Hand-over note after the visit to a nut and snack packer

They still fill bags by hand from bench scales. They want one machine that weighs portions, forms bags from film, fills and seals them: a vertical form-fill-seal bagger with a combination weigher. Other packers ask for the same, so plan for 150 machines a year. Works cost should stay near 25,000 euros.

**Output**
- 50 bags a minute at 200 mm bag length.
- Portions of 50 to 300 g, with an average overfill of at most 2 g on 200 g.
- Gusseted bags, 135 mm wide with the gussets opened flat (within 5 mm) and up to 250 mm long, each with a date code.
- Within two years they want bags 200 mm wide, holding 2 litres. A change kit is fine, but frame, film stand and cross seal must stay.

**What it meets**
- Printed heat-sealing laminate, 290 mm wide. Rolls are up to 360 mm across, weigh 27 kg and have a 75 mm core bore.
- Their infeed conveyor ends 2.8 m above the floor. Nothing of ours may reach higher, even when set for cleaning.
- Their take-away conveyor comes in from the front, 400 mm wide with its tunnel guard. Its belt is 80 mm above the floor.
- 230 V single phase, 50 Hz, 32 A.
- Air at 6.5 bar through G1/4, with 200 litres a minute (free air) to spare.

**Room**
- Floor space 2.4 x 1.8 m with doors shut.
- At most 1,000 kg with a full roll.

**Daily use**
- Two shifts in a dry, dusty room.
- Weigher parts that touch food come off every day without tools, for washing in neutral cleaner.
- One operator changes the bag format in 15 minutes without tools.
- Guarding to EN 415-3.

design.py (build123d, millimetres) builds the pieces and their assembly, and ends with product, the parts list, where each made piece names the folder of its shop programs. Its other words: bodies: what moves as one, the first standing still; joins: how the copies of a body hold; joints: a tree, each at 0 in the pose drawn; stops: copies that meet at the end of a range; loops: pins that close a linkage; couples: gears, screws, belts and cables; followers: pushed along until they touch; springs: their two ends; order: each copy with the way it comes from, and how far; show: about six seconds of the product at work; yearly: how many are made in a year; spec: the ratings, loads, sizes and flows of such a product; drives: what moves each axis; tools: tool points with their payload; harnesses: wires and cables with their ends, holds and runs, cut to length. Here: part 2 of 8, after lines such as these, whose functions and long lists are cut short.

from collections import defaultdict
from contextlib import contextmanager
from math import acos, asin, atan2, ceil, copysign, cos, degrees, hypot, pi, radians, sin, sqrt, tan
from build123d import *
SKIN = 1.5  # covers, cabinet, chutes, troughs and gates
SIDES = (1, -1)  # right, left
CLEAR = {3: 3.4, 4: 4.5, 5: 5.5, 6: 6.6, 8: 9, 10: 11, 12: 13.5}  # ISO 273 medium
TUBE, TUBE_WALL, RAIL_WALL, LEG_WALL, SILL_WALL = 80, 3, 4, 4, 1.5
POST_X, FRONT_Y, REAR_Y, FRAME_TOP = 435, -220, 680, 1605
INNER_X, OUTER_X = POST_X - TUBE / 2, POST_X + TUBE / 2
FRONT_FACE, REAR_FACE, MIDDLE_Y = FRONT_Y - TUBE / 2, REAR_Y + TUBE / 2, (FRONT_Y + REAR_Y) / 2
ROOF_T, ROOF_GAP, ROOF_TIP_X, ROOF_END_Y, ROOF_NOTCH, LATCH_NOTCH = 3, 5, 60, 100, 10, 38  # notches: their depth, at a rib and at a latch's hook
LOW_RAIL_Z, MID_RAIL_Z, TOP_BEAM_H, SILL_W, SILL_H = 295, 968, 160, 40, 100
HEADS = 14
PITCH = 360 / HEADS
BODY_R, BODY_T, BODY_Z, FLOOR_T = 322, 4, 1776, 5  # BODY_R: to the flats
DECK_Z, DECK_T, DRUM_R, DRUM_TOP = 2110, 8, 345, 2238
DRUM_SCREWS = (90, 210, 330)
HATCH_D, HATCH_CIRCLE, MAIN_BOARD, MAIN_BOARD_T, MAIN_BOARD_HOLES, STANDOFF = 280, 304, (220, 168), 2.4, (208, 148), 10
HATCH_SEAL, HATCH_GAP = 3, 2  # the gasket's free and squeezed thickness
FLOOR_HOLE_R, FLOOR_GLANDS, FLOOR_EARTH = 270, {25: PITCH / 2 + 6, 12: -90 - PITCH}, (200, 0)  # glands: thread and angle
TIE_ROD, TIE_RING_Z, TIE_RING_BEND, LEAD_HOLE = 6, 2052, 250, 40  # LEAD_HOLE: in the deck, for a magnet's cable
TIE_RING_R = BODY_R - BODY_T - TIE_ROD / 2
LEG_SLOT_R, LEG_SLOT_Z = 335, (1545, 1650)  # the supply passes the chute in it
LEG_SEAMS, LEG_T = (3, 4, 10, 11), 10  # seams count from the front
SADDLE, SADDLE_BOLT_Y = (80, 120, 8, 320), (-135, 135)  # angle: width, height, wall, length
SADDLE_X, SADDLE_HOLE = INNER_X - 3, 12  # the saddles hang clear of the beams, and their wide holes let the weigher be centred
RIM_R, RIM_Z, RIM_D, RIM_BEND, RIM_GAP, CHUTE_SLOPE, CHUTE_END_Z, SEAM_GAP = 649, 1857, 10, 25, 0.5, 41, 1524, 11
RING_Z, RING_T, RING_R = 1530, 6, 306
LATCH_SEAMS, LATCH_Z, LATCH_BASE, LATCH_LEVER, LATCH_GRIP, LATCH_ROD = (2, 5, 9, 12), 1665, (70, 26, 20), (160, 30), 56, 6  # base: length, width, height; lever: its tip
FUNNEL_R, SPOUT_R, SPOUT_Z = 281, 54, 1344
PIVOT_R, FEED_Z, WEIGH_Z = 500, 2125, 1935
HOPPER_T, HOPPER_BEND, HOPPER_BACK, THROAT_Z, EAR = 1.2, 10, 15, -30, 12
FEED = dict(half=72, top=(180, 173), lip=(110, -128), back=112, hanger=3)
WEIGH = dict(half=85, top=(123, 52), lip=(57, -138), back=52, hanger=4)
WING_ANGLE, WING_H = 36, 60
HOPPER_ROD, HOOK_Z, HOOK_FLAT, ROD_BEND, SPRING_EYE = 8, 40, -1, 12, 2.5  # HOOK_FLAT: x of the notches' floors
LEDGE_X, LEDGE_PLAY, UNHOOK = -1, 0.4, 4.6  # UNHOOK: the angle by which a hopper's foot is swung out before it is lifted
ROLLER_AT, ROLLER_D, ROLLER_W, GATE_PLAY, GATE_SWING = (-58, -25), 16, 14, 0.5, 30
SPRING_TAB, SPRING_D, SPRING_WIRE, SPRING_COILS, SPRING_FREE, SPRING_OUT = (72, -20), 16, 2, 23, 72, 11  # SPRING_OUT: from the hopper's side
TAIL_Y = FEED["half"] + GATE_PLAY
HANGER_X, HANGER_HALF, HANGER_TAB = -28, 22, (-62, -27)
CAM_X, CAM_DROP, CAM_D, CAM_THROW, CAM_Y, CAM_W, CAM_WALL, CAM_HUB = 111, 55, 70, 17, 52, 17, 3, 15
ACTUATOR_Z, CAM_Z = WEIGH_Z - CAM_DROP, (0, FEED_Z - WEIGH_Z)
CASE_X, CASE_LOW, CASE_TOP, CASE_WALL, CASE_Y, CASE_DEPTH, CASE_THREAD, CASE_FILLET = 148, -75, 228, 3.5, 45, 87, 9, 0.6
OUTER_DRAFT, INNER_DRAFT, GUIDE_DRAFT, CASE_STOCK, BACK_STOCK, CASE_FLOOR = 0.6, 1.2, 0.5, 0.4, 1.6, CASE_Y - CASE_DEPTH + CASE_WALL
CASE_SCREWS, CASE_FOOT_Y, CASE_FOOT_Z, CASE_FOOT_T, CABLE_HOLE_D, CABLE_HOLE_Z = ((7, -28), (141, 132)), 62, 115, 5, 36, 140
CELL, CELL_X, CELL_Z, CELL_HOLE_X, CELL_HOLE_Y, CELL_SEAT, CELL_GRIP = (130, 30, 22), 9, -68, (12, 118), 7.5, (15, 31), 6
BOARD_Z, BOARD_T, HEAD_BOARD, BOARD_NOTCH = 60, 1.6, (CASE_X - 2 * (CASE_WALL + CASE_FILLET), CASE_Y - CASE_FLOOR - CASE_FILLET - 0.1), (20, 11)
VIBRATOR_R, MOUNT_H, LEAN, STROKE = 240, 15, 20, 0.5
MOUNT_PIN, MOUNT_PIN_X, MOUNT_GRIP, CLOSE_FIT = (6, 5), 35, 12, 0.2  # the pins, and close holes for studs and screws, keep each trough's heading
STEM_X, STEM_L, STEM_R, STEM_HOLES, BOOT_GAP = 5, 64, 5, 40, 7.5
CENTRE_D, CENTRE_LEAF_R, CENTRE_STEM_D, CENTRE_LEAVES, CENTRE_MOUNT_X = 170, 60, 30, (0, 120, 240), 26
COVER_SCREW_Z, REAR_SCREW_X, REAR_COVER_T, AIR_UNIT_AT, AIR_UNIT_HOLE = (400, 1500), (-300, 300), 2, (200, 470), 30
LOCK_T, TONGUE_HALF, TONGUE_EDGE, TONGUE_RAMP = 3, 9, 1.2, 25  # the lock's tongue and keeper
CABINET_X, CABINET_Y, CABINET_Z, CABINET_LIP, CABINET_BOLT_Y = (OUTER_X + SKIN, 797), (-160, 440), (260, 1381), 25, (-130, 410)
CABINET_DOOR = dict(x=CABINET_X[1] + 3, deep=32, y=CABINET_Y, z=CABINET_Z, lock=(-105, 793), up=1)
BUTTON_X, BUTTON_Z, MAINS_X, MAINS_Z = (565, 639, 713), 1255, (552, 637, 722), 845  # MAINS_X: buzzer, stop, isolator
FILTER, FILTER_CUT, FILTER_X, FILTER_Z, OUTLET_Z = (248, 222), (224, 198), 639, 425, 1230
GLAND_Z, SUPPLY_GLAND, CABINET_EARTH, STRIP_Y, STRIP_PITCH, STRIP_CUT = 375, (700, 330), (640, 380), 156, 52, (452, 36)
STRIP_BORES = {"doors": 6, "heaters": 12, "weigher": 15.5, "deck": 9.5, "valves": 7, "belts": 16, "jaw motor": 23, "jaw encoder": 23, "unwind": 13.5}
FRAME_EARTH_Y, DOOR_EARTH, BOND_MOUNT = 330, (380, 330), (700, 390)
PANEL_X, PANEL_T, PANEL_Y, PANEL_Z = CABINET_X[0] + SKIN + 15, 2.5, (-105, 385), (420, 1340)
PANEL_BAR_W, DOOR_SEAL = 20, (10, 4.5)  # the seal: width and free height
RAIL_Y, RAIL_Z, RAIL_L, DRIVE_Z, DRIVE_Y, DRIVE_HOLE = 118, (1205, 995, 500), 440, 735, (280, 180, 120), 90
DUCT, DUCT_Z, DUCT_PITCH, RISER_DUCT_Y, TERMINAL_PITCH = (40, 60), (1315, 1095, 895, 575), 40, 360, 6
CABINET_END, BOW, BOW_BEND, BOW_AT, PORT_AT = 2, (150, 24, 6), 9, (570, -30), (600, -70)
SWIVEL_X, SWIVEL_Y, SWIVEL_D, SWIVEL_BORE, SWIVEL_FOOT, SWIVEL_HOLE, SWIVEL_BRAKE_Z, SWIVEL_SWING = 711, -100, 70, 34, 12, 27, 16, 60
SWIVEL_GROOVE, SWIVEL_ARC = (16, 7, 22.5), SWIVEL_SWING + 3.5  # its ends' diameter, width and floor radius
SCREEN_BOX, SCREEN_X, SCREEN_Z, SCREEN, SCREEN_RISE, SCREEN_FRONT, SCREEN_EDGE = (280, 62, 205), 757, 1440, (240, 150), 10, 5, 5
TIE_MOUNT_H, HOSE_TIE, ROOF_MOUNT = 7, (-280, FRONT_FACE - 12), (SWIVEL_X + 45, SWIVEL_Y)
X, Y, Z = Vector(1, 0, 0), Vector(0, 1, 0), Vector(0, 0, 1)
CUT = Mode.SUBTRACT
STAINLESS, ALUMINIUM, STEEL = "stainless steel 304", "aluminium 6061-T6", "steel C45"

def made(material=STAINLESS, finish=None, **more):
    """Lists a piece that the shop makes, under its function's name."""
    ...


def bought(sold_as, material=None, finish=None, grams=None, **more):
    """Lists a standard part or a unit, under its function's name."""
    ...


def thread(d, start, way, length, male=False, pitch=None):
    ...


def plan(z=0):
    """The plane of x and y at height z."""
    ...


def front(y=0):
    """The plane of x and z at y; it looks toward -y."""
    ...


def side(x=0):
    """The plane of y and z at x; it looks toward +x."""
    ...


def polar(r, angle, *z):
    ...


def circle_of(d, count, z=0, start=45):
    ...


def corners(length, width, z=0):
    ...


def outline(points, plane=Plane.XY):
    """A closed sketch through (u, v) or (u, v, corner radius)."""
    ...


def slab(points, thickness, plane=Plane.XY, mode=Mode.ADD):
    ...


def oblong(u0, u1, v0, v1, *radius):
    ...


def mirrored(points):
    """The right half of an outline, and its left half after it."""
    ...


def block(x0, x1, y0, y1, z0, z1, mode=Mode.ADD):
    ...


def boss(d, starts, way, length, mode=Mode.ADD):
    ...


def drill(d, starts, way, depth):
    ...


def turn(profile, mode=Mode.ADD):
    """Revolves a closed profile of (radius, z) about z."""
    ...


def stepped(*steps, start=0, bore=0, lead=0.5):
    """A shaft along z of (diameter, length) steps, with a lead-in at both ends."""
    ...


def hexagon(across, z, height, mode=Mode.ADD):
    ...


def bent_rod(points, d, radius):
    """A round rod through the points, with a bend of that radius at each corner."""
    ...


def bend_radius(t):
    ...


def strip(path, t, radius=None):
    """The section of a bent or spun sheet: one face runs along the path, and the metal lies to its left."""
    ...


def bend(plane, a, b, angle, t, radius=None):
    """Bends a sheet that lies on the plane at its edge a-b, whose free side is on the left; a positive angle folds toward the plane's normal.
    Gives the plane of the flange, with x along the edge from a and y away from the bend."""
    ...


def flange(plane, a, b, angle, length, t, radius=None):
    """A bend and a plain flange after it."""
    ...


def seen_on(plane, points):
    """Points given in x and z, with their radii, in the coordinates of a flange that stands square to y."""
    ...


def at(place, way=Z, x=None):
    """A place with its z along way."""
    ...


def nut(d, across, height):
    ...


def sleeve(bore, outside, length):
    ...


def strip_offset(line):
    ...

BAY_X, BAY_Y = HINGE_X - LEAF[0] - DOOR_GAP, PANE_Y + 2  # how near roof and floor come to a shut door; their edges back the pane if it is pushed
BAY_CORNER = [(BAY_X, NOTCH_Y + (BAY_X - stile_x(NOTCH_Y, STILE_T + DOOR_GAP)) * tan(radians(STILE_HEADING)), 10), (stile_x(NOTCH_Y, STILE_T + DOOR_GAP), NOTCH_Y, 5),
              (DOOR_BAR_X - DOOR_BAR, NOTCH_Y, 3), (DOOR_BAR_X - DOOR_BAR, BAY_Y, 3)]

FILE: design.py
@bought("self-adhesive EPDM foam sealing strip, L profile 10 x 10, 3.5 m", "foam", "black rubber", 70)
def make_door_seal():
    """It is run round the rim of the cabinet's door once that is hung, and is squeezed by a third."""
    (long, high), (wide, free) = [(b - a) / 2 for a, b in (CABINET_Y, CABINET_Z)], DOOR_SEAL
    with BuildPart() as seal:
        for inset, depth, mode in ((0, free, Mode.ADD), (SKIN, free + 6, Mode.ADD), (wide, free + 6, CUT)):
            slab(oblong(inset - long, long - inset, inset - high, high - inset, 3), depth, plan(-CABINET_DOOR["deep"] - free), mode)
        slab(oblong(2 * SKIN - long, long - 2 * SKIN, 2 * SKIN - high, high - 2 * SKIN, 2), 6, plan(-CABINET_DOOR["deep"]), CUT)
    return seal.part


LOCK, LOCK_GRIP = "snap-in quarter-turn cabinet lock 19 with two keys", CABINET_DOOR["deep"] + 3 + SKIN


@bought(LOCK, "zinc", "chrome", 45)
def make_lock_barrel():
    with BuildPart() as barrel:
        turn([(6.55, 0.2 - LOCK_GRIP), (9, 0.2 - LOCK_GRIP), (9, -10), (10, -SKIN), (9.5, -SKIN), (9.5, 0), (13, 0), (12, 4), (6.55, 4)])
    return barrel.part


@bought(LOCK, "zinc", "chrome", 32, threads=[thread(5, (0, 0, -LOCK_GRIP - 2.5), Z, 14)])
def make_lock_plug():
    with BuildPart() as plug:
        boss(13, [(0, 0, -LOCK_GRIP)], Z, LOCK_GRIP + 4)
        block(-4, 4, -4, 4, -LOCK_GRIP - 2.5, -LOCK_GRIP)
        drill(5, [(0, 0, -LOCK_GRIP - 2.5)], Z, 14)
        block(-1, 1, -4, 4, -14, 4, CUT)
    return plug.part


@made()
def make_lock_tongue():
    """Its ramps draw the door onto the seal."""
    flat = TONGUE_HALF - (LOCK_T - TONGUE_EDGE) / tan(radians(TONGUE_RAMP))
    with BuildPart() as tongue:
        slab(oblong(-42, TONGUE_HALF, -TONGUE_HALF, TONGUE_HALF, 4), LOCK_T)
        slab(oblong(-4.1, 4.1, -4.1, 4.1), LOCK_T, mode=CUT)
        for s in SIDES:
            slab([(s * TONGUE_HALF, TONGUE_EDGE), (s * TONGUE_HALF, LOCK_T), (s * flat, LOCK_T)], 60, side(-45), CUT)
    return tongue.part


@bought(LOCK, "nickel silver", "chrome", 18)
def make_cabinet_keys():
    with BuildPart() as keys:
        slab([(-4, -14), (4, -14), (4, 4.5), (12, 7, 4), (12, 22, 6), (-14, 22), (-26, 24), (-30, 32, 4), (-44, 32, 4), (-46, 25), (-66, 24), (-66, 19),
              (-46, 17), (-44, 11, 4), (-30, 11, 4), (-26, 20), (-12, 18), (-12, 7, 4), (-4, 4.5)], 2, side(-1))
    return keys.part


@made()
def make_lock_keeper():
    with BuildPart() as keeper:
        slab([(0, -20), (18, -20, 2), (18, 20, 2), (0, 20)], LOCK_T, side())
    return keeper.part


# ---- Cabinet and screen

CABINET_SIZE = [b - a for a, b in (CABINET_X, CABINET_Y, CABINET_Z)]
CABINET_PLACE = Pos(CABINET_X[0], CABINET_Y[0], CABINET_Z[0])
PANEL_FACE, RISER_DUCT_Z, RISER_DUCT_L = PANEL_X + PANEL_T, (DUCT_Z[0] + DUCT_Z[-1]) / 2, DUCT_Z[0] - DUCT_Z[-1] + DUCT[0]
PANEL_SCREW_Y, PANEL_BAR_Z = (PANEL_Y[0] + 15, RISER_DUCT_Y - 40), (PANEL_Z[0] + 15, DUCT_Z[0] - 45)
PANEL_SCREWS = [(y, z) for y in PANEL_SCREW_Y for z in PANEL_BAR_Z]


def strip_outline(grow):
    long, high = [v / 2 + grow for v in STRIP_CUT]
    return oblong(-long, long, -high, high, 3 + grow)


@made()
def make_cabinet_shell():
    wide, deep, high = CABINET_SIZE
    with BuildPart() as shell:
        slab(strip([(wide, deep - CABINET_LIP), (wide, deep), (0, deep), (0, 0), (wide, 0), (wide, CABINET_LIP)], SKIN), high - 2 * CABINET_END, plan(CABINET_END))
        with Locations(CABINET_PLACE.inverse()):
            drill(22.5, [(x, CABINET_Y[0], BUTTON_Z) for x in BUTTON_X] + [(x, CABINET_Y[0], MAINS_Z) for x in MAINS_X], Y, SKIN)  # 22 hole
            for y, z in zip(CABINET_Y, (FILTER_Z, OUTLET_Z)):
                block(FILTER_X - FILTER_CUT[0] / 2, FILTER_X + FILTER_CUT[0] / 2, y - 2, y + 2, z - FILTER_CUT[1] / 2, z + FILTER_CUT[1] / 2, CUT)
            drill(CLEAR[8], [(CABINET_X[0], y, z) for y in CABINET_BOLT_Y for z in (LOW_RAIL_Z, MID_RAIL_Z)], X, SKIN)
            drill(CLEAR[6], [(CABINET_X[0], FRAME_EARTH_Y, LOW_RAIL_Z)], X, SKIN)
            drill(32.2, [(SUPPLY_GLAND[0], CABINET_Y[1], SUPPLY_GLAND[1])], -Y, SKIN)
        slab(strip_outline(0), SKIN, Plane((0, STRIP_Y - CABINET_Y[0], GLAND_Z - CABINET_Z[0]), Y, X), CUT)
    return shell.part


@made()
def make_cabinet_floor():
    with BuildPart() as floor:
        slab(oblong(0, CABINET_SIZE[0], 0, CABINET_SIZE[1], 2 * SKIN), CABINET_END)
        drill(6, [(CABINET_EARTH[0] - CABINET_X[0], CABINET_EARTH[1] - CABINET_Y[0])], Z, CABINET_END)
    return floor.part


@bought("STUD M6x20", STAINLESS, "stainless steel")
def make_earth_stud():
    with BuildPart() as stud:
        turn([(0, 0), (3, 0), (3, 19.4), (2.4, 20), (0, 20)])
    return stud.part


@bought("serrated flange lock nut DIN 6923 M6", STAINLESS, "stainless steel", 3, threads=[thread(6, (0, 0, 0), Z, 6)])
def make_earth_nut():
    with BuildPart() as part:
        add(nut(6, 10, 6))
        stepped((14, 1.1), bore=6, lead=0)
    return part.part


@bought("stud-welded earth tab 6.3 x 0.8", STAINLESS, "stainless steel", 1)
def make_earth_tab():
    with BuildPart() as tab:
        boss(8, [(0, 0, 0)], Z, 2)
        block(-3.15, 3.15, -0.4, 0.4, 2, 11)
    return tab.part


@made()
def make_cabinet_roof():
    with BuildPart() as roof:
        slab(oblong(0, CABINET_SIZE[0], 0, CABINET_SIZE[1], 2 * SKIN), CABINET_END)
        with Locations((-CABINET_X[0], -CABINET_Y[0])):
            drill(SWIVEL_BORE, [(SWIVEL_X, SWIVEL_Y, 0)], Z, CABINET_END)
            drill(22.5, [(*PORT_AT, 0)], Z, CABINET_END)
    return roof.part


@made()
def make_roof_bow():
    long, high, d = BOW
    with BuildPart() as bow:
        bent_rod([(0, 0, 0), (0, 0, high), (long, 0, high), (long, 0, 0)], d, BOW_BEND)
    return bow.part


@bought("service socket with flip cover, snap-in, for a 22 mm hole", "PA6", "#6a2a28 plastic", 25)
def make_service_socket():
    with BuildPart() as socket:
        slab(oblong(-14, 14, -14, 14, 3), 12)
        boss(22.3, [(0, 0, 0)], -Z, 28)
    return socket.part


@made()
def make_panel_bar():
    """It stiffens the cabinet's wall, and holds the mounting plate off it"""
    deep = PANEL_X - CABINET_X[0] - SKIN
    with BuildPart() as bar:
        block(-deep, 0, *PANEL_Y, -PANEL_BAR_W / 2, PANEL_BAR_W / 2)
        drill(8, [(0, y, 0) for y in PANEL_SCREW_Y], -X, deep)
    return bar.part


def rail_screws(levels, x=0):
    return [(x, RAIL_Y + s * (RAIL_L / 2 - 8), z) for z in levels for s in SIDES]


def duct_screws(x=0):
    return rail_screws(DUCT_Z, x) + [(x, RISER_DUCT_Y, RISER_DUCT_Z + s * (RISER_DUCT_L / 2 - 8)) for s in SIDES]


def drive_screws(y, x=0):
    return [(x, y, DRIVE_Z + s * DRIVE_HOLE) for s in SIDES]


@made("galvanised steel DX51D", "zinc steel")
def make_mounting_plate():
    with BuildPart() as plate:
        slab(oblong(*PANEL_Y, *PANEL_Z, 4), PANEL_T, side())
        drill(CLEAR[8], [(0, y, z) for y, z in PANEL_SCREWS], X, PANEL_T)
        drill(5, rail_screws(RAIL_Z) + duct_screws() + [p for y in DRIVE_Y for p in drive_screws(y)], X, PANEL_T)
    return plate.part


@bought("top-hat rail 35 x 7.5, 440 long", "steel", "zinc steel", 155)
def make_din_rail():
    with BuildPart() as rail:
        slab(mirrored([(13.5, 0), (13.5, 6.5), (17.5, 6.5), (17.5, 7.5), (12.5, 7.5), (12.5, 1)]), RAIL_L, side(-RAIL_L / 2))
        drill(CLEAR[5], [(s * (RAIL_L / 2 - 8), 0, 0) for s in SIDES], Z, 1)
    return rail.part


def slotted_duct(length, *junctions):
    """Its fingers are broken out where other ducts meet it."""
    half, high = DUCT[0] / 2, DUCT[1]
    with BuildPart() as duct:
        slab(mirrored([(half, 0), (half, high), (half - 2, high), (half - 2, 2)]), length, side(-length / 2))
        with Locations((0, 0, high / 2 + 10)), GridLocations(DUCT_PITCH, 0, length // DUCT_PITCH, 1):
            Box(14, DUCT[0], high, mode=CUT)
        for x in junctions:
            block(x - half, x + half, 0, half, 10, high, CUT)
        drill(CLEAR[5], [(s * (length / 2 - 8), 0, 0) for s in SIDES], Z, 2)
    return duct.part


@bought(f"slotted wiring duct 40 x 60, {RAIL_L} long", "PVC", "grey plastic", 130)
def make_wiring_duct():
    return slotted_duct(RAIL_L)


@bought(f"slotted wiring duct 40 x 60, {RISER_DUCT_L} long", "PVC", "grey plastic", 230)
def make_riser_duct():
    return slotted_duct(RISER_DUCT_L, *[z - RISER_DUCT_Z for z in DUCT_Z])


# name: width, height and depth of a device on the rail
DEVICES = {"Main breaker": (35.6, 85, 68), "Branch breaker": (35.6, 85, 68), "Contactor": (45, 85, 97), "Control supply": (40, 125, 113),
           "Weigher supply": (85, 125, 128), "Safety relay": (22.5, 99, 114), "Controller": (180, 100, 75), "Temperature module": (45, 100, 75),
           "Solid state relay": (22.5, 100, 110), "Terminal row": (380, 48, 42)}


def rail_device(name):
    """It stands on the rail's crown at z = 0, and its claws reach behind the rail's edges."""
    wide, high, deep = DEVICES[name]
    with BuildPart() as device:
        slab(mirrored([(17.6, 0), (17.6, -1.05), (17, -1.05), (17.6, -4), (high / 2, -4), (high / 2, 0.7 * deep), (0.3 * high, 0.7 * deep), (0.3 * high, deep)]), wide, side(-wide / 2))
        with Locations((0, 0, 0.7 * deep)), GridLocations(12, 0.8 * high, max(int(wide // 12), 1), 2):
            Cylinder(2.5, 10, mode=CUT)  # terminal screws
    return device.part


@bought("miniature circuit breaker 2-pole C32, 230 V", "PA6", "white plastic", 220)
def make_main_breaker():
    return rail_device("Main breaker")


@bought("miniature circuit breaker 2-pole C16, 230 V", "PA6", "white plastic", 220)
def make_branch_breaker():
    return rail_device("Branch breaker")


@bought("rail contactor 4-pole 25 A with mirror contact, coil 24 V", "PA6", "dark grey plastic", 400)
def make_contactor():
    return rail_device("Contactor")


@bought("switching power supply for a rail, 230 V to 24 V 5 A", "aluminium", "aluminium", 450)
def make_control_supply():
    return rail_device("Control supply")


@bought("switching power supply for a rail, 230 V to 24 V 20 A", "aluminium", "aluminium", 1100)
def make_weigher_supply():
    return rail_device("Weigher supply")


@bought("two-channel safety relay 24 V with monitored reset, 3 NO 6 A", "PA6", "yellow plastic", 200)
def make_safety_relay():
    return rail_device("Safety relay")


@bought("PLC 24 V, 30 in, 26 out, 4 pulse axes, RS-485", "PC-ABS", "dark grey plastic", 730)
def make_controller():
    return rail_device("Controller")


@bought("PLC temperature module 24 V, 4 thermocouples", "PC-ABS", "dark grey plastic", 220)
def make_temperature_module():
    return rail_device("Temperature module")


@bought("rail solid state relay 230 V 15 A with heat sink, control 24 V", "aluminium", "black plastic", 260)
def make_solid_state_relay():
    return rail_device("Solid state relay")


@bought("row of rail terminals 6 mm2 32 A, with bridges, earth and thermocouple terminals, a slow fuse 12.5 A in the weigher's 24 V line and fuses 4 A in the other field lines", "PA6", "grey plastic", 560)
def make_terminal_row():
    return rail_device("Terminal row")


DRIVE_HALF, DRIVE_SOCKETS = 82, {"motor": 95, "encoder": 145}  # the sockets are in its underside


def servo_drive(wide, deep):
    with BuildPart() as unit:
        block(-wide / 2, wide / 2, -98, 98, 0, 4)
        block(-wide / 2, wide / 2, -DRIVE_HALF, DRIVE_HALF, 4, deep)
        with Locations((0, 0, 28)), GridLocations(10, 0, wide // 10 - 1, 1):
            Box(6, 170, 40, mode=CUT)  # heat sink
        block(-14, 14, 30, 70, deep, deep + 2)  # display
        drill(CLEAR[5], [(0, s * DRIVE_HOLE, 0) for s in SIDES], Z, 4)
    return unit.part


@bought("servo amplifier 230 V 1.5 kW with safe torque off", "aluminium", "black plastic", 2300)
def make_jaw_drive():
    return servo_drive(80, 180)


@bought("servo amplifier 230 V 0.4 kW with safe torque off", "aluminium", "black plastic", 1000)
def make_belt_drive():
    return servo_drive(40, 170)


def grille(deep):
    (wide, high), (cut_w, cut_h) = FILTER, FILTER_CUT
    slab(oblong(-wide / 2, wide / 2, -high / 2, high / 2, 4), 7)
    block(0.2 - cut_w / 2, cut_w / 2 - 0.2, 0.2 - cut_h / 2, cut_h / 2 - 0.2, -deep, 0)
    for s in SIDES:
        slab([(s * (cut_w / 2 - 1), -SKIN), (s * (cut_w / 2 + 0.6), -SKIN), (s * (cut_w / 2 - 1), -8)], 120, front(60))  # catches
    block(3 - cut_w / 2, cut_w / 2 - 3, 3 - cut_h / 2, cut_h / 2 - 3, -deep + 2, 1, CUT)
    with Locations((0, 2, 4)), GridLocations(0, 12.4, 1, 16):
        Box(cut_w - 6, 5, 8, mode=CUT)  # louvres
    drill(150, [(0, 0, -deep)], Z, 2)


@bought("snap-in filter fan 248 x 222, 150 m3/h, 230 V 28 W", "ABS", "#dcdad4 plastic", 900)
def make_filter_fan():
    with BuildPart() as fan:
        grille(30)
        stepped((160, 50), start=-80, bore=150, lead=0)
        boss(60, [(0, 0, -80)], Z, 45)
        with Locations((0, 0, -78)), PolarLocations(0, 2, 45, 180):
            Box(154, 8, 4)
    return fan.part


@bought("snap-in outlet filter 248 x 222", "ABS", "#dcdad4 plastic", 380)
def make_outlet_filter():
    with BuildPart() as outlet:
        grille(30)
    return outlet.part


@bought("snap-in cable gland 32 for a cable of 12, IP65", "PA6", "black plastic", 25)
def make_cable_entry():
    with BuildPart() as gland:
        turn([(6, -8), (15.5, -8), (16.6, -SKIN), (16, -SKIN), (16, 0), (20, 0), (20, 6), (17, 18), (6, 18)])
    return gland.part


@bought("snap-in cable entry strip 452 x 36 with nine split grommets, IP54", "PA6", "black plastic", 260)
def make_entry_strip():
    long, high = [v / 2 for v in STRIP_CUT]
    with BuildPart() as frame:
        slab(strip_outline(6), 6)
        slab(strip_outline(-0.2), 8, plan(-8))
        slab(mirrored([(high - 1, -8), (high + 0.6, -SKIN)]), 2 * long - 20, side(10 - long))  # catches
        for line, d in STRIP_BORES.items():
            drill(d, [(strip_offset(line), 0, -8)], Z, 14)
    return frame.part


@bought("self-adhesive cable tie mount 28 x 28", "nylon PA66", "black plastic", 2)
def make_tie_mount():
    with BuildPart() as mount:
        slab(oblong(-14, 14, -14, 14, 3), 2)
        block(-7, 7, -4, 4, 2, TIE_MOUNT_H)
        block(-4, 4, -4, 4, 2, TIE_MOUNT_H - 2, CUT)
    return mount.part


@bought("rubber grommet for a hole of 30 in sheet 2", "rubber EPDM", "black rubber", 6)
def make_cover_grommet():
    with BuildPart() as grommet:
        turn([(10, -3, 1), (18, -3, 1), (18, 0), (15, 0), (15, REAR_COVER_T), (18, REAR_COVER_T), (18, REAR_COVER_T + 3, 1), (10, REAR_COVER_T + 3, 1)])
    return grommet.part


def device_neck():
    """The neck of a 22 device, behind the panel's face."""
    boss(22, [(0, 0, 0)], -Z, 20)


NECK_THREAD = [thread(22, (0, 0, -SKIN), -Z, 18, True, 1.5)]


def push_button():
    with BuildPart() as button:
        device_neck()
        turn([(0, 0), (11, 0), (11, 8), (12.5, 8), (12.5, 15, 2), (0, 15)])
    return button.part


@bought("push button head 22, green, flush", "PC", "#1fae6a plastic", 15, threads=NECK_THREAD)
def make_start_button():
    return push_button()


@bought("push button head 22, red, flush", "PC", "#e5303a plastic", 15, threads=NECK_THREAD)
def make_stop_button():
    return push_button()


@bought("push button head 22, amber, flush", "PC", "#f2b441 plastic", 15, threads=NECK_THREAD)
def make_jog_button():
    return push_button()


@bought("bezel 22 with legend holder 38 x 24", "PA6", "black plastic", 7)
def make_button_bezel():
    with BuildPart() as bezel:
        slab(oblong(-19, 19, -43, -19, 2), 3)
        block(-15, 15, -20, 0, 0, 2)
        boss(33, [(0, 0, 0)], Z, 12)
        drill(22.3, [(0, 0, 0)], Z, 8)
        drill(25.4, [(0, 0, 8)], Z, 4)
        block(-15, 15, -39, -23, 2, 3, CUT)
    return bezel.part


@bought("blank self-adhesive legend plate 30 x 16", "PVC", "white plastic", 0.6)
def make_legend_plate():
    with BuildPart() as plate:
        block(-14.9, 14.9, -38.9, -23.1, 2, 3)
    return plate.part


@bought("contact block 2 NO + 2 NC with ring nut, for a head 22, 10 A", "PA6", "dark grey plastic", 45, threads=[thread(22, (0, 0, 0), -Z, 19, pitch=1.5)])
def make_contact_block():
    with BuildPart() as contacts:
        slab(oblong(-15, 15, -20, 20, 3), 48, plan(-48))
        drill(22, [(0, 0, 0)], -Z, 20)
        drill(5, corners(18, 28, -48), Z, 5)
    return contacts.part


@bought("flashing buzzer head 22, red, 24 V", "PC", "#c92d45 plastic", 18, threads=NECK_THREAD)
def make_buzzer():
    with BuildPart() as buzzer:
        device_neck()
        turn([(0, 0), (17, 0), (17, 5), (15, 13, 2), (4, 13), (4, 9), (0, 9)])
    return buzzer.part


@bought("mushroom emergency stop head 22, 42 across, twist release", "PA6", "#ee4048 plastic", 40, threads=NECK_THREAD)
def make_emergency_stop():
    with BuildPart() as head:
        device_neck()
        turn([(0, 0), (11, 0), (11, 1), (15, 1), (15, 12), (12, 12), (12, 20), (21, 22), (21, 34, 4), (0, 39)])
    return head.part


@bought("yellow emergency stop disc 68", "PVC", "#f0c030 plastic", 4)
def make_stop_disc():
    return sleeve(22.3, 68, 1)


ISOLATOR = "lockable main switch 32 A 2-pole for one hole 22, yellow plate 78 x 74"


@bought(ISOLATOR, "PA6", "#f0b030 plastic", 60, threads=NECK_THREAD)
def make_isolator_plate():
    with BuildPart() as plate:
        device_neck()
        slab(oblong(-39, 39, -37, 37, 5), 8)
        drill(10.1, [(0, 0, 8)], -Z, 24)
    return plate.part


@bought(ISOLATOR, "PA6", "#e8243c plastic", 55)
def make_isolator_knob():
    with BuildPart() as knob:
        turn([(0, -14), (5, -14), (5, 8.1), (33, 8.1), (31, 20, 2), (0, 20)])
        slab(oblong(-7, 7, -30, 30, 5), 18, plan(20))
    return knob.part


@bought("switch body 32 A 2-pole 230 V with ring nut, for a main switch", "PA6", "grey plastic", 190, threads=[thread(22, (0, 0, 0), -Z, 19, pitch=1.5)])
def make_isolator_body():
    with BuildPart() as body:
        slab(oblong(-25, 25, -30, 30, 4), 62, plan(-62))
        drill(22, [(0, 0, 0)], -Z, 20)
        drill(7, corners(26, 44, -62), Z, 6)
    return body.part


@made()
def make_swivel_spigot():
    """The post's set screw runs in the groove, whose ends are its stops."""
    cutter, wide, floor = SWIVEL_GROOVE
    with BuildPart() as spigot:
        stepped((78, 4), (58, SWIVEL_FOOT - 4), (49.9, 28), bore=SWIVEL_BORE)
        with BuildSketch(plan(SWIVEL_FOOT + SWIVEL_BRAKE_Z - wide / 2)):
            with BuildLine(mode=Mode.PRIVATE):
                middle = CenterArc((0, 0), floor + cutter / 2, -90 - SWIVEL_ARC, 2 * SWIVEL_ARC)
            SlotArc(middle, cutter)
        extrude(amount=wide, mode=CUT)
    return spigot.part


SWIVEL_H = SCREEN_Z - CABINET_Z[1] - SWIVEL_FOOT


@made(ALUMINIUM)
def make_swivel_post():
    with BuildPart() as part:
        stepped((SWIVEL_D, SWIVEL_H), bore=SWIVEL_BORE, lead=1)
        drill(50, [(0, 0, 0)], Z, 29)
        drill(6, [(0, 0, SWIVEL_BRAKE_Z)], -Y, SWIVEL_D / 2)
        drill(6, [(s * SWIVEL_HOLE, 0, SWIVEL_H) for s in SIDES], -Z, 12)
    return part.part


SCREEN_SCREWS = [(x, SCREEN_BOX[2] / 2 + z) for x, z, _ in corners(SCREEN_BOX[0] - 30, SCREEN_BOX[2] - 30)]


@made(ALUMINIUM, "#b9b7b0 paint")
def make_screen_housing():
    wide, deep, high = SCREEN_BOX
    middle, post_x = high / 2 + SCREEN_RISE, SWIVEL_X - SCREEN_X
    with BuildPart() as housing:
        slab(oblong(-wide / 2, wide / 2, 0, high, 30), deep, front(deep / 2))
        fillet(housing.faces().sort_by(Axis.Y)[0].edges(), SCREEN_EDGE)
        slab(oblong(8 - wide / 2, wide / 2 - 8, 8, high - 8, 38), deep - SCREEN_FRONT, front(deep / 2), CUT)
        slab(oblong(8 - SCREEN[0] / 2, SCREEN[0] / 2 - 8, middle - SCREEN[1] / 2 + 8, middle + SCREEN[1] / 2 - 8, 4), deep, front(deep / 2), CUT)
        drill(SWIVEL_BORE, [(post_x, 0, 0)], Z, 8)
        drill(CLEAR[6], [(post_x + s * SWIVEL_HOLE, 0, 0) for s in SIDES], Z, 8)
        drill(4, [(x, deep / 2, z) for x, z in SCREEN_SCREWS], -Y, 12)
    return housing.part


@made()
def make_screen_back():
    wide, _, high = SCREEN_BOX
    with BuildPart() as back:
        slab(oblong(-wide / 2, wide / 2, 0, high, 30), SKIN, front(SKIN))
        drill(CLEAR[4], [(x, 0, z) for x, z in SCREEN_SCREWS], Y, SKIN)
    return back.part


TOUCH_PANEL = "wide touch panel 9 inch, 240 x 150, with spring clamps, 24 V 7 W"


@bought(TOUCH_PANEL, "PC-ABS", "#3a3a3e plastic", 900)
def make_touch_panel():
    wide, high = [v / 2 for v in SCREEN]
    with BuildPart() as panel:
        slab(oblong(-wide, wide, -high, high, 5), 6)
        slab(oblong(8.2 - wide, wide - 8.2, 8.2 - high, high - 8.2, 4), 39, plan(-39))
        for s in SIDES:
            slab([(s * (wide - 9), -5), (s * (wide - 7.4), -5), (s * (wide - 9), -12)], 60, front(30))
        block(-99, 99, -53, 55, 5, 6, CUT)
    return panel.part


@bought(TOUCH_PANEL, "glass", "#a9a9ad plastic", 52)
def make_touch_glass():
    with BuildPart() as glass:
        block(-98, 98, -52, 54, 5, 6)
    return glass.part


# ---- Weigher: body, legs and collecting chute

HALF_PITCH = radians(PITCH / 2)
CHUTE_TOP = Vector(RIM_R, 0, RIM_Z) + Vector(-sin(radians(CHUTE_SLOPE)), 0, cos(radians(CHUTE_SLOPE))) * (RIM_D / 2)
RING_TOP = RING_Z + RING_T


def chute_r(z):
    """From the axis to the underside of a chute panel."""
    return CHUTE_TOP.X - (CHUTE_TOP.Z - z) / tan(radians(CHUTE_SLOPE))


def rib_edge(z, out):
    """A point beside the seam of two panels, in radius and height over the lower ring."""
    return (chute_r(z) / cos(HALF_PITCH) + out, z - RING_TOP)


def rib_tip():
    top, r = RIM_Z - RIM_D / 2, RIM_R / cos(HALF_PITCH) + 3
    return [rib_edge(top - 16, 8), (r, top - 6 - RING_TOP), (r, top - RING_TOP), rib_edge(top, -16)]


@made()
def make_body_half():
    corner, high = (BODY_R - BODY_T) / cos(HALF_PITCH), DECK_Z - BODY_Z
    with BuildPart() as half:
        slab(strip([polar(corner, 90 - PITCH * k) for k in range(HEADS // 2 + 1)], BODY_T, 6), high)
        for k in range(HEADS // 2):
            out = Vector(polar(1, PITCH * (k - 3)))
            face = out * BODY_R + Z * (ACTUATOR_Z - BODY_Z)
            drill(5, [face + Z * CASE_FOOT_Z + Z.cross(out) * (s * CASE_FOOT_Y) for s in SIDES], -out, BODY_T)
            drill(CABLE_HOLE_D, [face + Z * CABLE_HOLE_Z], -out, BODY_T)
    return half.part


@made()
def make_body_floor():
    with BuildPart() as floor:
        slab([polar((BODY_R + 3) / cos(HALF_PITCH), 90 + PITCH * k, 10) for k in range(HEADS)], FLOOR_T)
        drill(HATCH_D, [(0, 0, 0)], Z, FLOOR_T)
        drill(5, circle_of(HATCH_CIRCLE, 4), Z, FLOOR_T)
        drill(6, [FLOOR_EARTH], Z, FLOOR_T)
        for d, angle in FLOOR_GLANDS.items():
            drill(d, [polar(FLOOR_HOLE_R, angle, 0)], Z, FLOOR_T)
    return floor.part


def cable_gland(d, across, high, bore):
    with BuildPart() as gland:
        turn([(0, -8), (d / 2, -8), (d / 2, 0.5 * high), (0.48 * across, 0.5 * high), (0.48 * across, high, 0.15 * across), (0, high)])
        for z in (0, 0.4 * high):
            hexagon(across, z, 0.3 * high)
        drill(bore, [(0, 0, -8)], Z, high + 8)
    return gland.part


@bought("brass cable gland M25 x 1.5 with multi-hole seal, IP68", "brass", "nickel", 73, threads=[thread(25, (0, 0, 0), -Z, 8, True, 1.5)])
def make_supply_gland():
    return cable_gland(25, 29, 27, STRIP_BORES["weigher"])


@bought("nickel-plated sensor cable gland M12 x 1.5, long dome nut", "brass", "nickel", 14, threads=[thread(12, (0, 0, 0), -Z, 8, True, 1.5)])
def make_sensor_gland():
    return cable_gland(12, 14, 20, 5)


@made()
def make_body_hatch():
    with BuildPart() as hatch:
        stepped((HATCH_CIRCLE + 24, SKIN), lead=0)
        drill(CLEAR[5], circle_of(HATCH_CIRCLE, 4), Z, SKIN)
        drill(4.2, corners(*MAIN_BOARD_HOLES), Z, SKIN)
    return hatch.part


@made("foam", "black rubber")
def make_hatch_gasket():
    with BuildPart() as gasket:
        stepped((HATCH_CIRCLE + 24, HATCH_SEAL), bore=HATCH_D + 2, lead=0)
        drill(CLEAR[5], circle_of(HATCH_CIRCLE, 4), Z, HATCH_SEAL)
    return gasket.part


@bought(f"STANDOFF M3x{STANDOFF}")
def make_board_standoff():
    return sleeve(3, 4.2, STANDOFF)


@made("FR4", "green plastic")
def make_main_board():
    with BuildPart() as board:
        slab(oblong(-MAIN_BOARD[0] / 2, MAIN_BOARD[0] / 2, -MAIN_BOARD[1] / 2, MAIN_BOARD[1] / 2, 3), MAIN_BOARD_T)
        drill(3.2, corners(*MAIN_BOARD_HOLES), Z, MAIN_BOARD_T)
    return board.part


CENTRE_MOUNTS = [at((s * CENTRE_MOUNT_X, 0, 0), Z, -Y) for s in SIDES]


def on_mounts(places, x=0, z=0):
    return [(place * Pos(x, 0, z)).position for place in places]


@made()
def make_vibrator_deck():
    mounts = CENTRE_MOUNTS + [Rot(0, 0, PITCH * k) * Pos(VIBRATOR_R, 0, 0) for k in range(HEADS)]
    with BuildPart() as deck:
        stepped((2 * (DRUM_R - SKIN) - 0.2, DECK_T), lead=0)
        drill(8 + CLOSE_FIT, on_mounts(mounts), Z, DECK_T)
        drill(MOUNT_PIN[0] + CLOSE_FIT, on_mounts(mounts, MOUNT_PIN_X), Z, DECK_T)
        drill(LEAD_HOLE, circle_of(2 * VIBRATOR_R, HEADS, start=PITCH / 2), Z, DECK_T)
        for angle in DRUM_SCREWS:
            drill(5, [polar(DRUM_R, angle, DECK_T / 2)], -Vector(polar(1, angle)), 14)
    return deck.part


@made(finish="chrome")
def make_vibrator_drum():
    high = DRUM_TOP - DECK_Z
    with BuildPart() as drum:
        turn(strip([(DRUM_R, -4), (DRUM_R, high), (CENTRE_STEM_D / 2 + BOOT_GAP, high)], SKIN, 8))
        for k in range(HEADS):
            slab(stem_outline(BOOT_GAP), SKIN, Plane(polar(VIBRATOR_R + STEM_X, PITCH * k, high - SKIN), polar(1, PITCH * k, 0), Z), CUT)
        for angle in DRUM_SCREWS:
            drill(CLEAR[5], [polar(DRUM_R + 1, angle, DECK_T / 2)], -Vector(polar(1, angle)), 5)
    return drum.part


@made()
def make_weigher_leg():
    out = (SADDLE_X - SADDLE[2] - LEG_T / 2 * sin(HALF_PITCH)) / cos(HALF_PITCH)
    top = BODY_Z - FLOOR_T - RING_TOP
    with BuildPart() as leg:
        slab([(out, -36), (out, 78), rib_edge(1640, 8), *rib_tip(), (*rib_edge(1630, -16), 10), (310, top), (215, top),
              (RING_R - 24, 0), (RING_R + 8, 0), (RING_R + 30, -36)], LEG_T, front(LEG_T / 2))
        slab(oblong(LEG_SLOT_R - 8, LEG_SLOT_R + 8, *[z - RING_TOP for z in LEG_SLOT_Z], 7), LEG_T, front(LEG_T / 2), CUT)
    return leg.part


@made()
def make_chute_rib():
    with BuildPart() as rib:
        slab([(RING_R - 24, 0), (RING_R - 6, 0), rib_edge(RING_TOP + 14, 8), *rib_tip(), rib_edge(RING_TOP + 16, -16)], LEG_T, front(LEG_T / 2))
    return rib.part


@made()
def make_weigher_saddle():
    wide, high, wall, long = SADDLE
    with BuildPart() as saddle:
        slab([(0, 0), (wide - wall, 0), (wide - wall, wall), (-wall, wall), (-wall, wall - high), (0, wall - high)], long, front(long / 2))
        drill(SADDLE_HOLE, [(POST_X - SADDLE_X, y, 0) for y in SADDLE_BOLT_Y], Z, wall)
    return saddle.part


@made()
def make_chute_ring():
    with BuildPart() as ring:
        stepped((2 * RING_R, RING_T), lead=0)
        slab([polar(chute_r(RING_TOP) / cos(HALF_PITCH), 90 + PITCH * k) for k in range(HEADS)], RING_T, mode=CUT)
    return ring.part


def rod_ring(r, d, bend):
    """Rod bent to a side for each head, with a gap for the butt weld."""
    path = outline([polar(r / cos(HALF_PITCH), 90 + PITCH * k, bend) for k in range(HEADS)]).outer_wire()
    with BuildPart() as ring:
        with BuildSketch(Plane(path @ 0, z_dir=path % 0)):
            Circle(d / 2)
        sweep(path=path)
        block(r - d, r + d, -RIM_GAP / 2, RIM_GAP / 2, -d, d, CUT)
    return ring.part


@made()
def make_chute_rim():
    return rod_ring(RIM_R, RIM_D, RIM_BEND)


@made()
def make_tie_ring():
    """It stands off the body's corners, where the leads are tied to it."""
    return rod_ring(TIE_RING_R, TIE_ROD, TIE_RING_BEND)


@made(finish="chrome")
def make_chute_panel():
    """Lies along -x from its top edge; the hook goes over the rim, and the lips keep the product off the seams."""
    long = (CHUTE_TOP.Z - CHUTE_END_Z) / sin(radians(CHUTE_SLOPE))
    top, low = [r * tan(HALF_PITCH) - SEAM_GAP / cos(HALF_PITCH) for r in (CHUTE_TOP.X, chute_r(CHUTE_END_Z))]
    lip = (-12, top - (top - low) * 12 / long)
    with BuildPart() as panel:
        slab([(0, top), (-long, low), (-long, -low), (0, -top)], SKIN)
        flange(Plane.XY, (0, top), (0, -top), -90 - CHUTE_SLOPE, 10, SKIN, RIM_D / 2)
        flange(Plane.XY, (-long, low), lip, 90, 12, SKIN)
        flange(Plane.XY, (lip[0], -lip[1]), (-long, -low), 90, 12, SKIN)
    return panel.part


@made()
def make_discharge_funnel():
    with BuildPart() as funnel:
        turn(strip([(RING_R, 0), (FUNNEL_R, 0), (SPOUT_R, SPOUT_Z - RING_Z)], SKIN, 5))
        drill(2 * (SPOUT_R + 1), [(0, 0, 0)], -Z, RING_Z - SPOUT_Z + SKIN)
    return funnel.part


@bought("stainless toggle latch clamp for welding, with T grip and adjustable hook M6, 1500 N", STAINLESS, "stainless steel", 380)
def make_funnel_latch():
    """It lies on a rib's edge, and its hook draws the funnel's rim against the ring."""
    (long, wide, high), (reach, rise), r = LATCH_BASE, LATCH_LEVER, LATCH_ROD / 2
    foot, head = [Vector(x, 0, z) for x, z in (rib_edge(LATCH_Z, 8), rib_edge(RIM_Z, 8))]
    rib, rim = Plane(foot, head - foot, Y), -RING_T - SKIN  # on the rib, x runs up its edge and y stands off it
    eye = rib.from_local_coords((long + 15, high - 2 * r))
    knee = eye - rib.x_dir * ((eye.X - RING_R - r - 0.2) / rib.x_dir.X)
    with BuildPart() as latch:
        slab([(0, 0), (long, 0), (long - 15, high, 6), (15, high, 6), (0, 4)], wide, rib.offset(-wide / 2))
        slab(oblong(0, long, 2, high), wide - 4, rib.offset(2 - wide / 2), CUT)
        slab([(long - 30, 5, 4), (long + 25, 5, 10), (reach, rise - 2), (reach, rise + 2), (long - 30, high - 1, 4)], wide - 5, rib.offset(2.5 - wide / 2))
        boss(7, [rib.from_local_coords((u, high / 2 + 1, -wide / 2 - 1.5)) for u in (20, long - 22)], Y, wide + 3)  # rivets
        boss(10, [rib.from_local_coords((reach, rise, -LATCH_GRIP / 2))], Y, LATCH_GRIP)
        bent_rod([eye, knee, (knee.X, 0, rim - 1)], LATCH_ROD, 2 * LATCH_ROD)
        slab(oblong(RING_R - 12, knee.X + r + 2, -8, 8, 3), 4, plan(rim - 4))
    return latch.part


ROOF_R = chute_r(FRAME_TOP + ROOF_T) + ROOF_GAP  # to the flats of the opening round the chute


def roof_edge(seams):
    """The roof's edge along the chute, with a notch at each seam."""
    half, edge = LEG_T / 2 + ROOF_GAP, []
    root = ROOF_R / cos(HALF_PITCH) - half * tan(HALF_PITCH)
    for k in seams:
        out, tip = Vector(polar(1, PITCH * k - 90)), root + (LATCH_NOTCH if k in LATCH_SEAMS else ROOF_NOTCH)
        edge += [(*tuple(out * r + Z.cross(out) * v)[:2], 2) for r, v in ((root, -half), (tip, -half), (tip, half), (root, half))]
    return edge


def roof_end(s):
    """From the chute, round the saddle's rear (s = 1) or front end, to the top beam's outer edge."""
    chute, saddle, past = (ROOF_R - ROOF_END_Y * sin(2 * HALF_PITCH)) / cos(2 * HALF_PITCH), SADDLE_X - SADDLE[2] - ROOF_GAP, SADDLE[3] / 2 + ROOF_GAP
    return [(chute, s * ROOF_END_Y, 2), (saddle, s * ROOF_END_Y, 3), (saddle, s * past, 3), (OUTER_X - TUBE_WALL / 2, s * past)]


@made()
def make_rear_roof():
    """It shuts the frame's top behind the chute, and the rear posts"""
    edge = roof_edge(range(LEG_SEAMS[1] + 1, LEG_SEAMS[2]))
    with BuildPart() as roof:
        slab(mirrored([*edge[:len(edge) // 2][::-1], *roof_end(1), (OUTER_X - TUBE_WALL / 2, REAR_FACE - TUBE_WALL / 2, 1.5 * TUBE_WALL)]), ROOF_T)
    return roof.part


@made()
def make_corner_roof():
    """It shuts a front post, and the corner between the chute and a door; it is turned over for the left"""
    tip, face = (ROOF_TIP_X, (ROOF_TIP_X * sin(HALF_PITCH) - ROOF_R) / cos(HALF_PITCH), 3), FRONT_FACE + TUBE_WALL / 2
    with BuildPart() as roof:
        slab([tip, *roof_edge(range(1, LEG_SEAMS[0])), *roof_end(-1), (OUTER_X - TUBE_WALL / 2, face, 1.5 * TUBE_WALL), (BAY_X, face, 2), *BAY_CORNER, (ROOF_TIP_X, BAY_Y, 3)], ROOF_T)
    return roof.part


# ---- Weigher: hoppers and gates

def hopper_wall(size):
    """The plane of a hopper's outer wall, with x up its slope from the lip, and its length."""
    lip, top = [Vector(x, 0, z) for x, z in (size["lip"], size["top"])]
    return Plane(lip, top - lip, (top - lip).cross(Y)), (top - lip).length


def hopper_corner(size, end):
    """Where the side wall begins, after the bend, at the "top" or the "lip"."""
    inward = hopper_wall(size)[0].z_dir * (HOPPER_BEND + HOPPER_T)
    return (size[end][0] + inward.X, size[end][1] + inward.Z)

def hopper(size, wings):
    wall, long = hopper_wall(size)
    flat = size["half"] - HOPPER_BEND - HOPPER_T
    top, lip = hopper_corner(size, "top"), hopper_corner(size, "lip")
    fold = [(top[0] - 8, top[1]), (HOPPER_BACK, size["back"])]
    rim = [*fold, (HOPPER_BACK, HOOK_Z + EAR)] if wings else []
    shape = [top, *rim, (-EAR, HOOK_Z + EAR, 8), (-EAR, -EAR, 8), (HOPPER_BACK - 3, -EAR), (HOPPER_BACK, THROAT_Z), lip]
    with BuildPart() as body:
        slab(oblong(0, long, -flat, flat), HOPPER_T, wall)
        for s in SIDES:
            cheek = bend(wall, *[(0, s * flat), (long, s * flat)][::s], 90, HOPPER_T, HOPPER_BEND)
            slab(seen_on(cheek, shape), HOPPER_T, cheek)
            if wings:  # they flare out round the trough's mouth
                a, b = seen_on(cheek, fold)[::-s]
                span = hypot(b[0] - a[0], b[1] - a[1])
                wing = bend(cheek, a, b, -WING_ANGLE, HOPPER_T)
                slab([(0, 0), (span, 0), (span, 4), (span / 2 - s * (span / 2 - 40), WING_H, 5), (0, 4)], HOPPER_T, wing)
        drill(HOPPER_ROD + 0.1, [(0, -size["half"], z) for z in (0, HOOK_Z)], Y, 2 * size["half"])
    return body.part


def hopper_back(size):
    half = size["half"] - HOPPER_T
    with BuildPart() as back:
        slab(oblong(-half, half, THROAT_Z - 0.5, size["back"] - 2), HOPPER_T, side(HOPPER_BACK))
    return back.part


def spring_line(size):
    """The gate spring's two ends: on the tab, and on the hanger rod."""
    y = size["half"] + SPRING_OUT
    tab, rod = Vector(SPRING_TAB[0], y, SPRING_TAB[1]), Vector(0, y, HOOK_Z)
    return tab, rod + (tab - rod).normalized() * (HOPPER_ROD / 2)


def gate(size):
    """A flap with a lip and two cheeks; the cheek at +y has the roller's tail and the spring's tab."""
    throat, lip = [Vector(x, 0, z) for x, z in ((HOPPER_BACK, THROAT_Z), hopper_corner(size, "lip"))]
    flap, long, flat = Plane(throat, lip - throat, (lip - throat).cross(Y)).offset(-SKIN - 0.4), (lip - throat).length, size["half"] + GATE_PLAY - SKIN
    root = [tuple(flap.from_local_coords((u, 0, w)))[::2] for u, w in ((0, 2 * SKIN), (long - 3, 2 * SKIN), (long - 3, 16))]
    seat, hook = spring_line(size)
    pull = (hook - seat).normalized()
    tab = [tuple(seat - pull * back + Y.cross(pull) * across)[::2] for back, across in ((14, 9), (2 * SKIN, 9), (2 * SKIN, -9), (8, -9), (8, -14))]
    joggle = size["half"] - FEED["half"]  # brings the wider gate's tail in to the cam
    neck, eye = [(-18, 8), (-18, -22)], [(ROLLER_AT[0] - 9, ROLLER_AT[1] + 8, 6), (ROLLER_AT[0] - 9, ROLLER_AT[1] - 10, 6)]
    with BuildPart() as part:
        slab(oblong(0, long, -flat, flat), SKIN, flap)
        flange(flap, (long, flat), (long, -flat), flap.x_dir.get_angle(-hopper_wall(size)[0].z_dir) - 3, HOPPER_BEND + 2, SKIN)
        plain = bend(flap, (long - 3, -flat), (0, -flat), 90, SKIN)
        slab(seen_on(plain, [*root, (*tab[0], 8), (6, 11, 6), (-11, 11, 8), (-11, -12, 6)]), SKIN, plain)
        cheek = bend(flap, (0, flat), (long - 3, flat), 90, SKIN)
        tail = neck if joggle else [neck[0], *eye, (ROLLER_AT[0] + 12, ROLLER_AT[1] - 10), neck[1]]
        slab(seen_on(cheek, [*root, *tab, (8, 11, 6), *tail]), SKIN, cheek)
        flange(cheek, *seen_on(cheek, [tab[2], tab[1]]), -90, 12, SKIN)
        drill(3, [seat], -pull, SKIN)
        if joggle:
            step = flange(cheek, *seen_on(cheek, neck[::-1]), 90, joggle - 3 * SKIN, SKIN)
            arm = bend(step, (0, joggle - 3 * SKIN), (neck[0][1] - neck[1][1], joggle - 3 * SKIN), -90, SKIN)
            start = [(arm.origin.X, z) for _, z in neck]
            slab(seen_on(arm, [start[0], *eye, (ROLLER_AT[0] + 12, ROLLER_AT[1] - 10), start[1]]), SKIN, arm)
        drill(HOPPER_ROD + 0.2, [(0, -100, 0)], Y, 200)
        drill(6, [(ROLLER_AT[0], TAIL_Y, ROLLER_AT[1])], Y, SKIN)
    return part.part


def hanger_rod_path(size):
    half = size["half"]
    bow = -half - 4 - ROD_BEND
    return [(0, half + 6, 0), (0, bow, 0), (0, bow, HOOK_Z), (0, half + SPRING_OUT + 3.5, HOOK_Z)]


def hanger_rod(size):
    """A hairpin. The gate turns on its lower leg, which is hard-chromed and only lies in the hopper's ears.
    The upper leg is left bare and is welded into them; it drops into the hanger's slots by two notches, and has the spring's eye at its end."""
    t = size["hanger"]
    eye, notch = size["half"] + SPRING_OUT, HANGER_HALF + bend_radius(t) + t / 2
    with BuildPart() as rod:
        bent_rod(hanger_rod_path(size), HOPPER_ROD, ROD_BEND)
        for y, wide in ((-notch, t + 1), (notch, t + 1), (eye, SPRING_D)):
            block(-HOPPER_ROD, HOOK_FLAT, y - wide / 2, y + wide / 2, HOOK_Z - HOPPER_ROD, HOOK_Z + HOPPER_ROD, CUT)
        drill(SPRING_EYE, [(HOOK_FLAT, eye, HOOK_Z)], X, HOPPER_ROD)
    return rod.part


@made(finish="chrome")
def make_feed_hopper():
    return hopper(FEED, wings=True)


@made(finish="chrome")
def make_weigh_hopper():
    return hopper(WEIGH, wings=False)


@made(finish="chrome")
def make_feed_hopper_back():
    return hopper_back(FEED)


@made(finish="chrome")
def make_weigh_hopper_back():
    return hopper_back(WEIGH)


@made(finish="chrome")
def make_feed_gate():
    return gate(FEED)


@made(finish="chrome")
def make_weigh_gate():
    return gate(WEIGH)


@made()
def make_feed_hanger_rod():
    return hanger_rod(FEED)


@made()
def make_weigh_hanger_rod():
    return hanger_rod(WEIGH)


@made()
def make_gate_spring():
    tab, rod = spring_line(FEED)
    return sleeve(SPRING_D - 2 * SPRING_WIRE, SPRING_D, (rod - tab).length)


@bought("stainless track roller 16 x 14 with self-clinching stud 6", STAINLESS, "stainless steel", 22)
def make_gate_roller():
    with BuildPart() as roller:
        stepped((ROLLER_D, ROLLER_W), (10, 2), (6.04, SKIN + 1), start=-ROLLER_W - 2)
    return roller.part


def hanger_hooks(size, pivot, back, low):
    """A web and two slotted cheeks: the rod's upper leg hangs in the slots, and its lower leg leans on their edges, under a ledge that takes the cam's lift."""
    t, top, r = size["hanger"], HOOK_Z + 9, HOPPER_ROD / 2
    web = Plane(pivot + X * back, Y, X)
    slab(oblong(-HANGER_HALF, HANGER_HALF, low, top), t, web)
    for s in SIDES:
        cheek = bend(web, *[(s * HANGER_HALF, top), (s * HANGER_HALF, -EAR)][::s], 90, t)
        root = cheek.origin.X - pivot.X
        shape = [(root, -EAR), (-r, -EAR, 2), (-r, r + LEDGE_PLAY, 1.5), (LEDGE_X, r + LEDGE_PLAY, 0.5), (LEDGE_X, 20, 4), (12, 30, 4), (12, top, 2), (root, top)]
        slab(seen_on(cheek, [(pivot.X + x, pivot.Z + z, *radius) for x, z, *radius in shape]), t, cheek)
    slot = [(HOOK_FLAT - 0.6, -r), (r + 0.1, -r, r), (r + 0.1, top), (HOOK_FLAT - 0.6, top)]
    slab([(pivot.X + x, pivot.Z + HOOK_Z + z, *radius) for x, z, *radius in slot], 80, front(40), CUT)
    return web


@made()
def make_weigh_hanger():
    """Its foot reaches through the housing's diaphragm onto the load cell."""
    t, sole, hole = WEIGH["hanger"], CELL_Z + CELL[2] - CAM_DROP, BODY_R + CELL_X + CELL_HOLE_X[1] - PIVOT_R
    low = sole + t + bend_radius(t)
    with BuildPart() as hanger:
        web = hanger_hooks(WEIGH, Vector(), HANGER_X, low)
        flange(web, (HANGER_HALF, low), (-HANGER_HALF, low), -90, HANGER_X - hole + 6, t)
        drill(CLEAR[6], [(hole, s * CELL_HOLE_Y, sole) for s in SIDES], Z, t)
    return hanger.part


# ---- Weigher: actuator module

def case_outline(inset, rear):
    r = 9 - inset
    return [(rear, CASE_LOW + inset, r), (CASE_X - inset, CASE_LOW + inset, r), (CASE_X - inset, CASE_TOP - inset, r),
            (70, CASE_TOP - inset, r), (rear, CASE_TOP - 36 - inset / 2, r)]


def drafted(shape, plane, depth, draft, edge=0):
    """A body that narrows away from the plane, with a rounded edge at its far end."""
    with BuildPart(mode=Mode.PRIVATE) as body:
        extrude(outline(shape, plane), depth, taper=draft)
        if edge:
            fillet(body.faces().sort_by(Axis(plane.origin, plane.z_dir))[-1].edges(), edge)
    return body.part


def inside_corners(casting):
    """The edges at which two faces meet in a hollow, without a blend."""
    normals = defaultdict(list)
    for face in casting.faces():
        for edge in face.edges():
            normals[edge].append(face.normal_at(edge @ 0.5))
    return [edge for edge, (first, *others) in normals.items() for second in others
            if first.get_angle(second) > 20 and casting.is_inside(edge @ 0.5 + (first - second).normalized() * 0.05)]


BOARD_PLACE = Pos(CASE_X / 2, CASE_Y - 0.1 - HEAD_BOARD[1], BOARD_Z) * Rot(-GUIDE_DRAFT, 0, 0)  # the middle of its far edge, which wedges in the guides
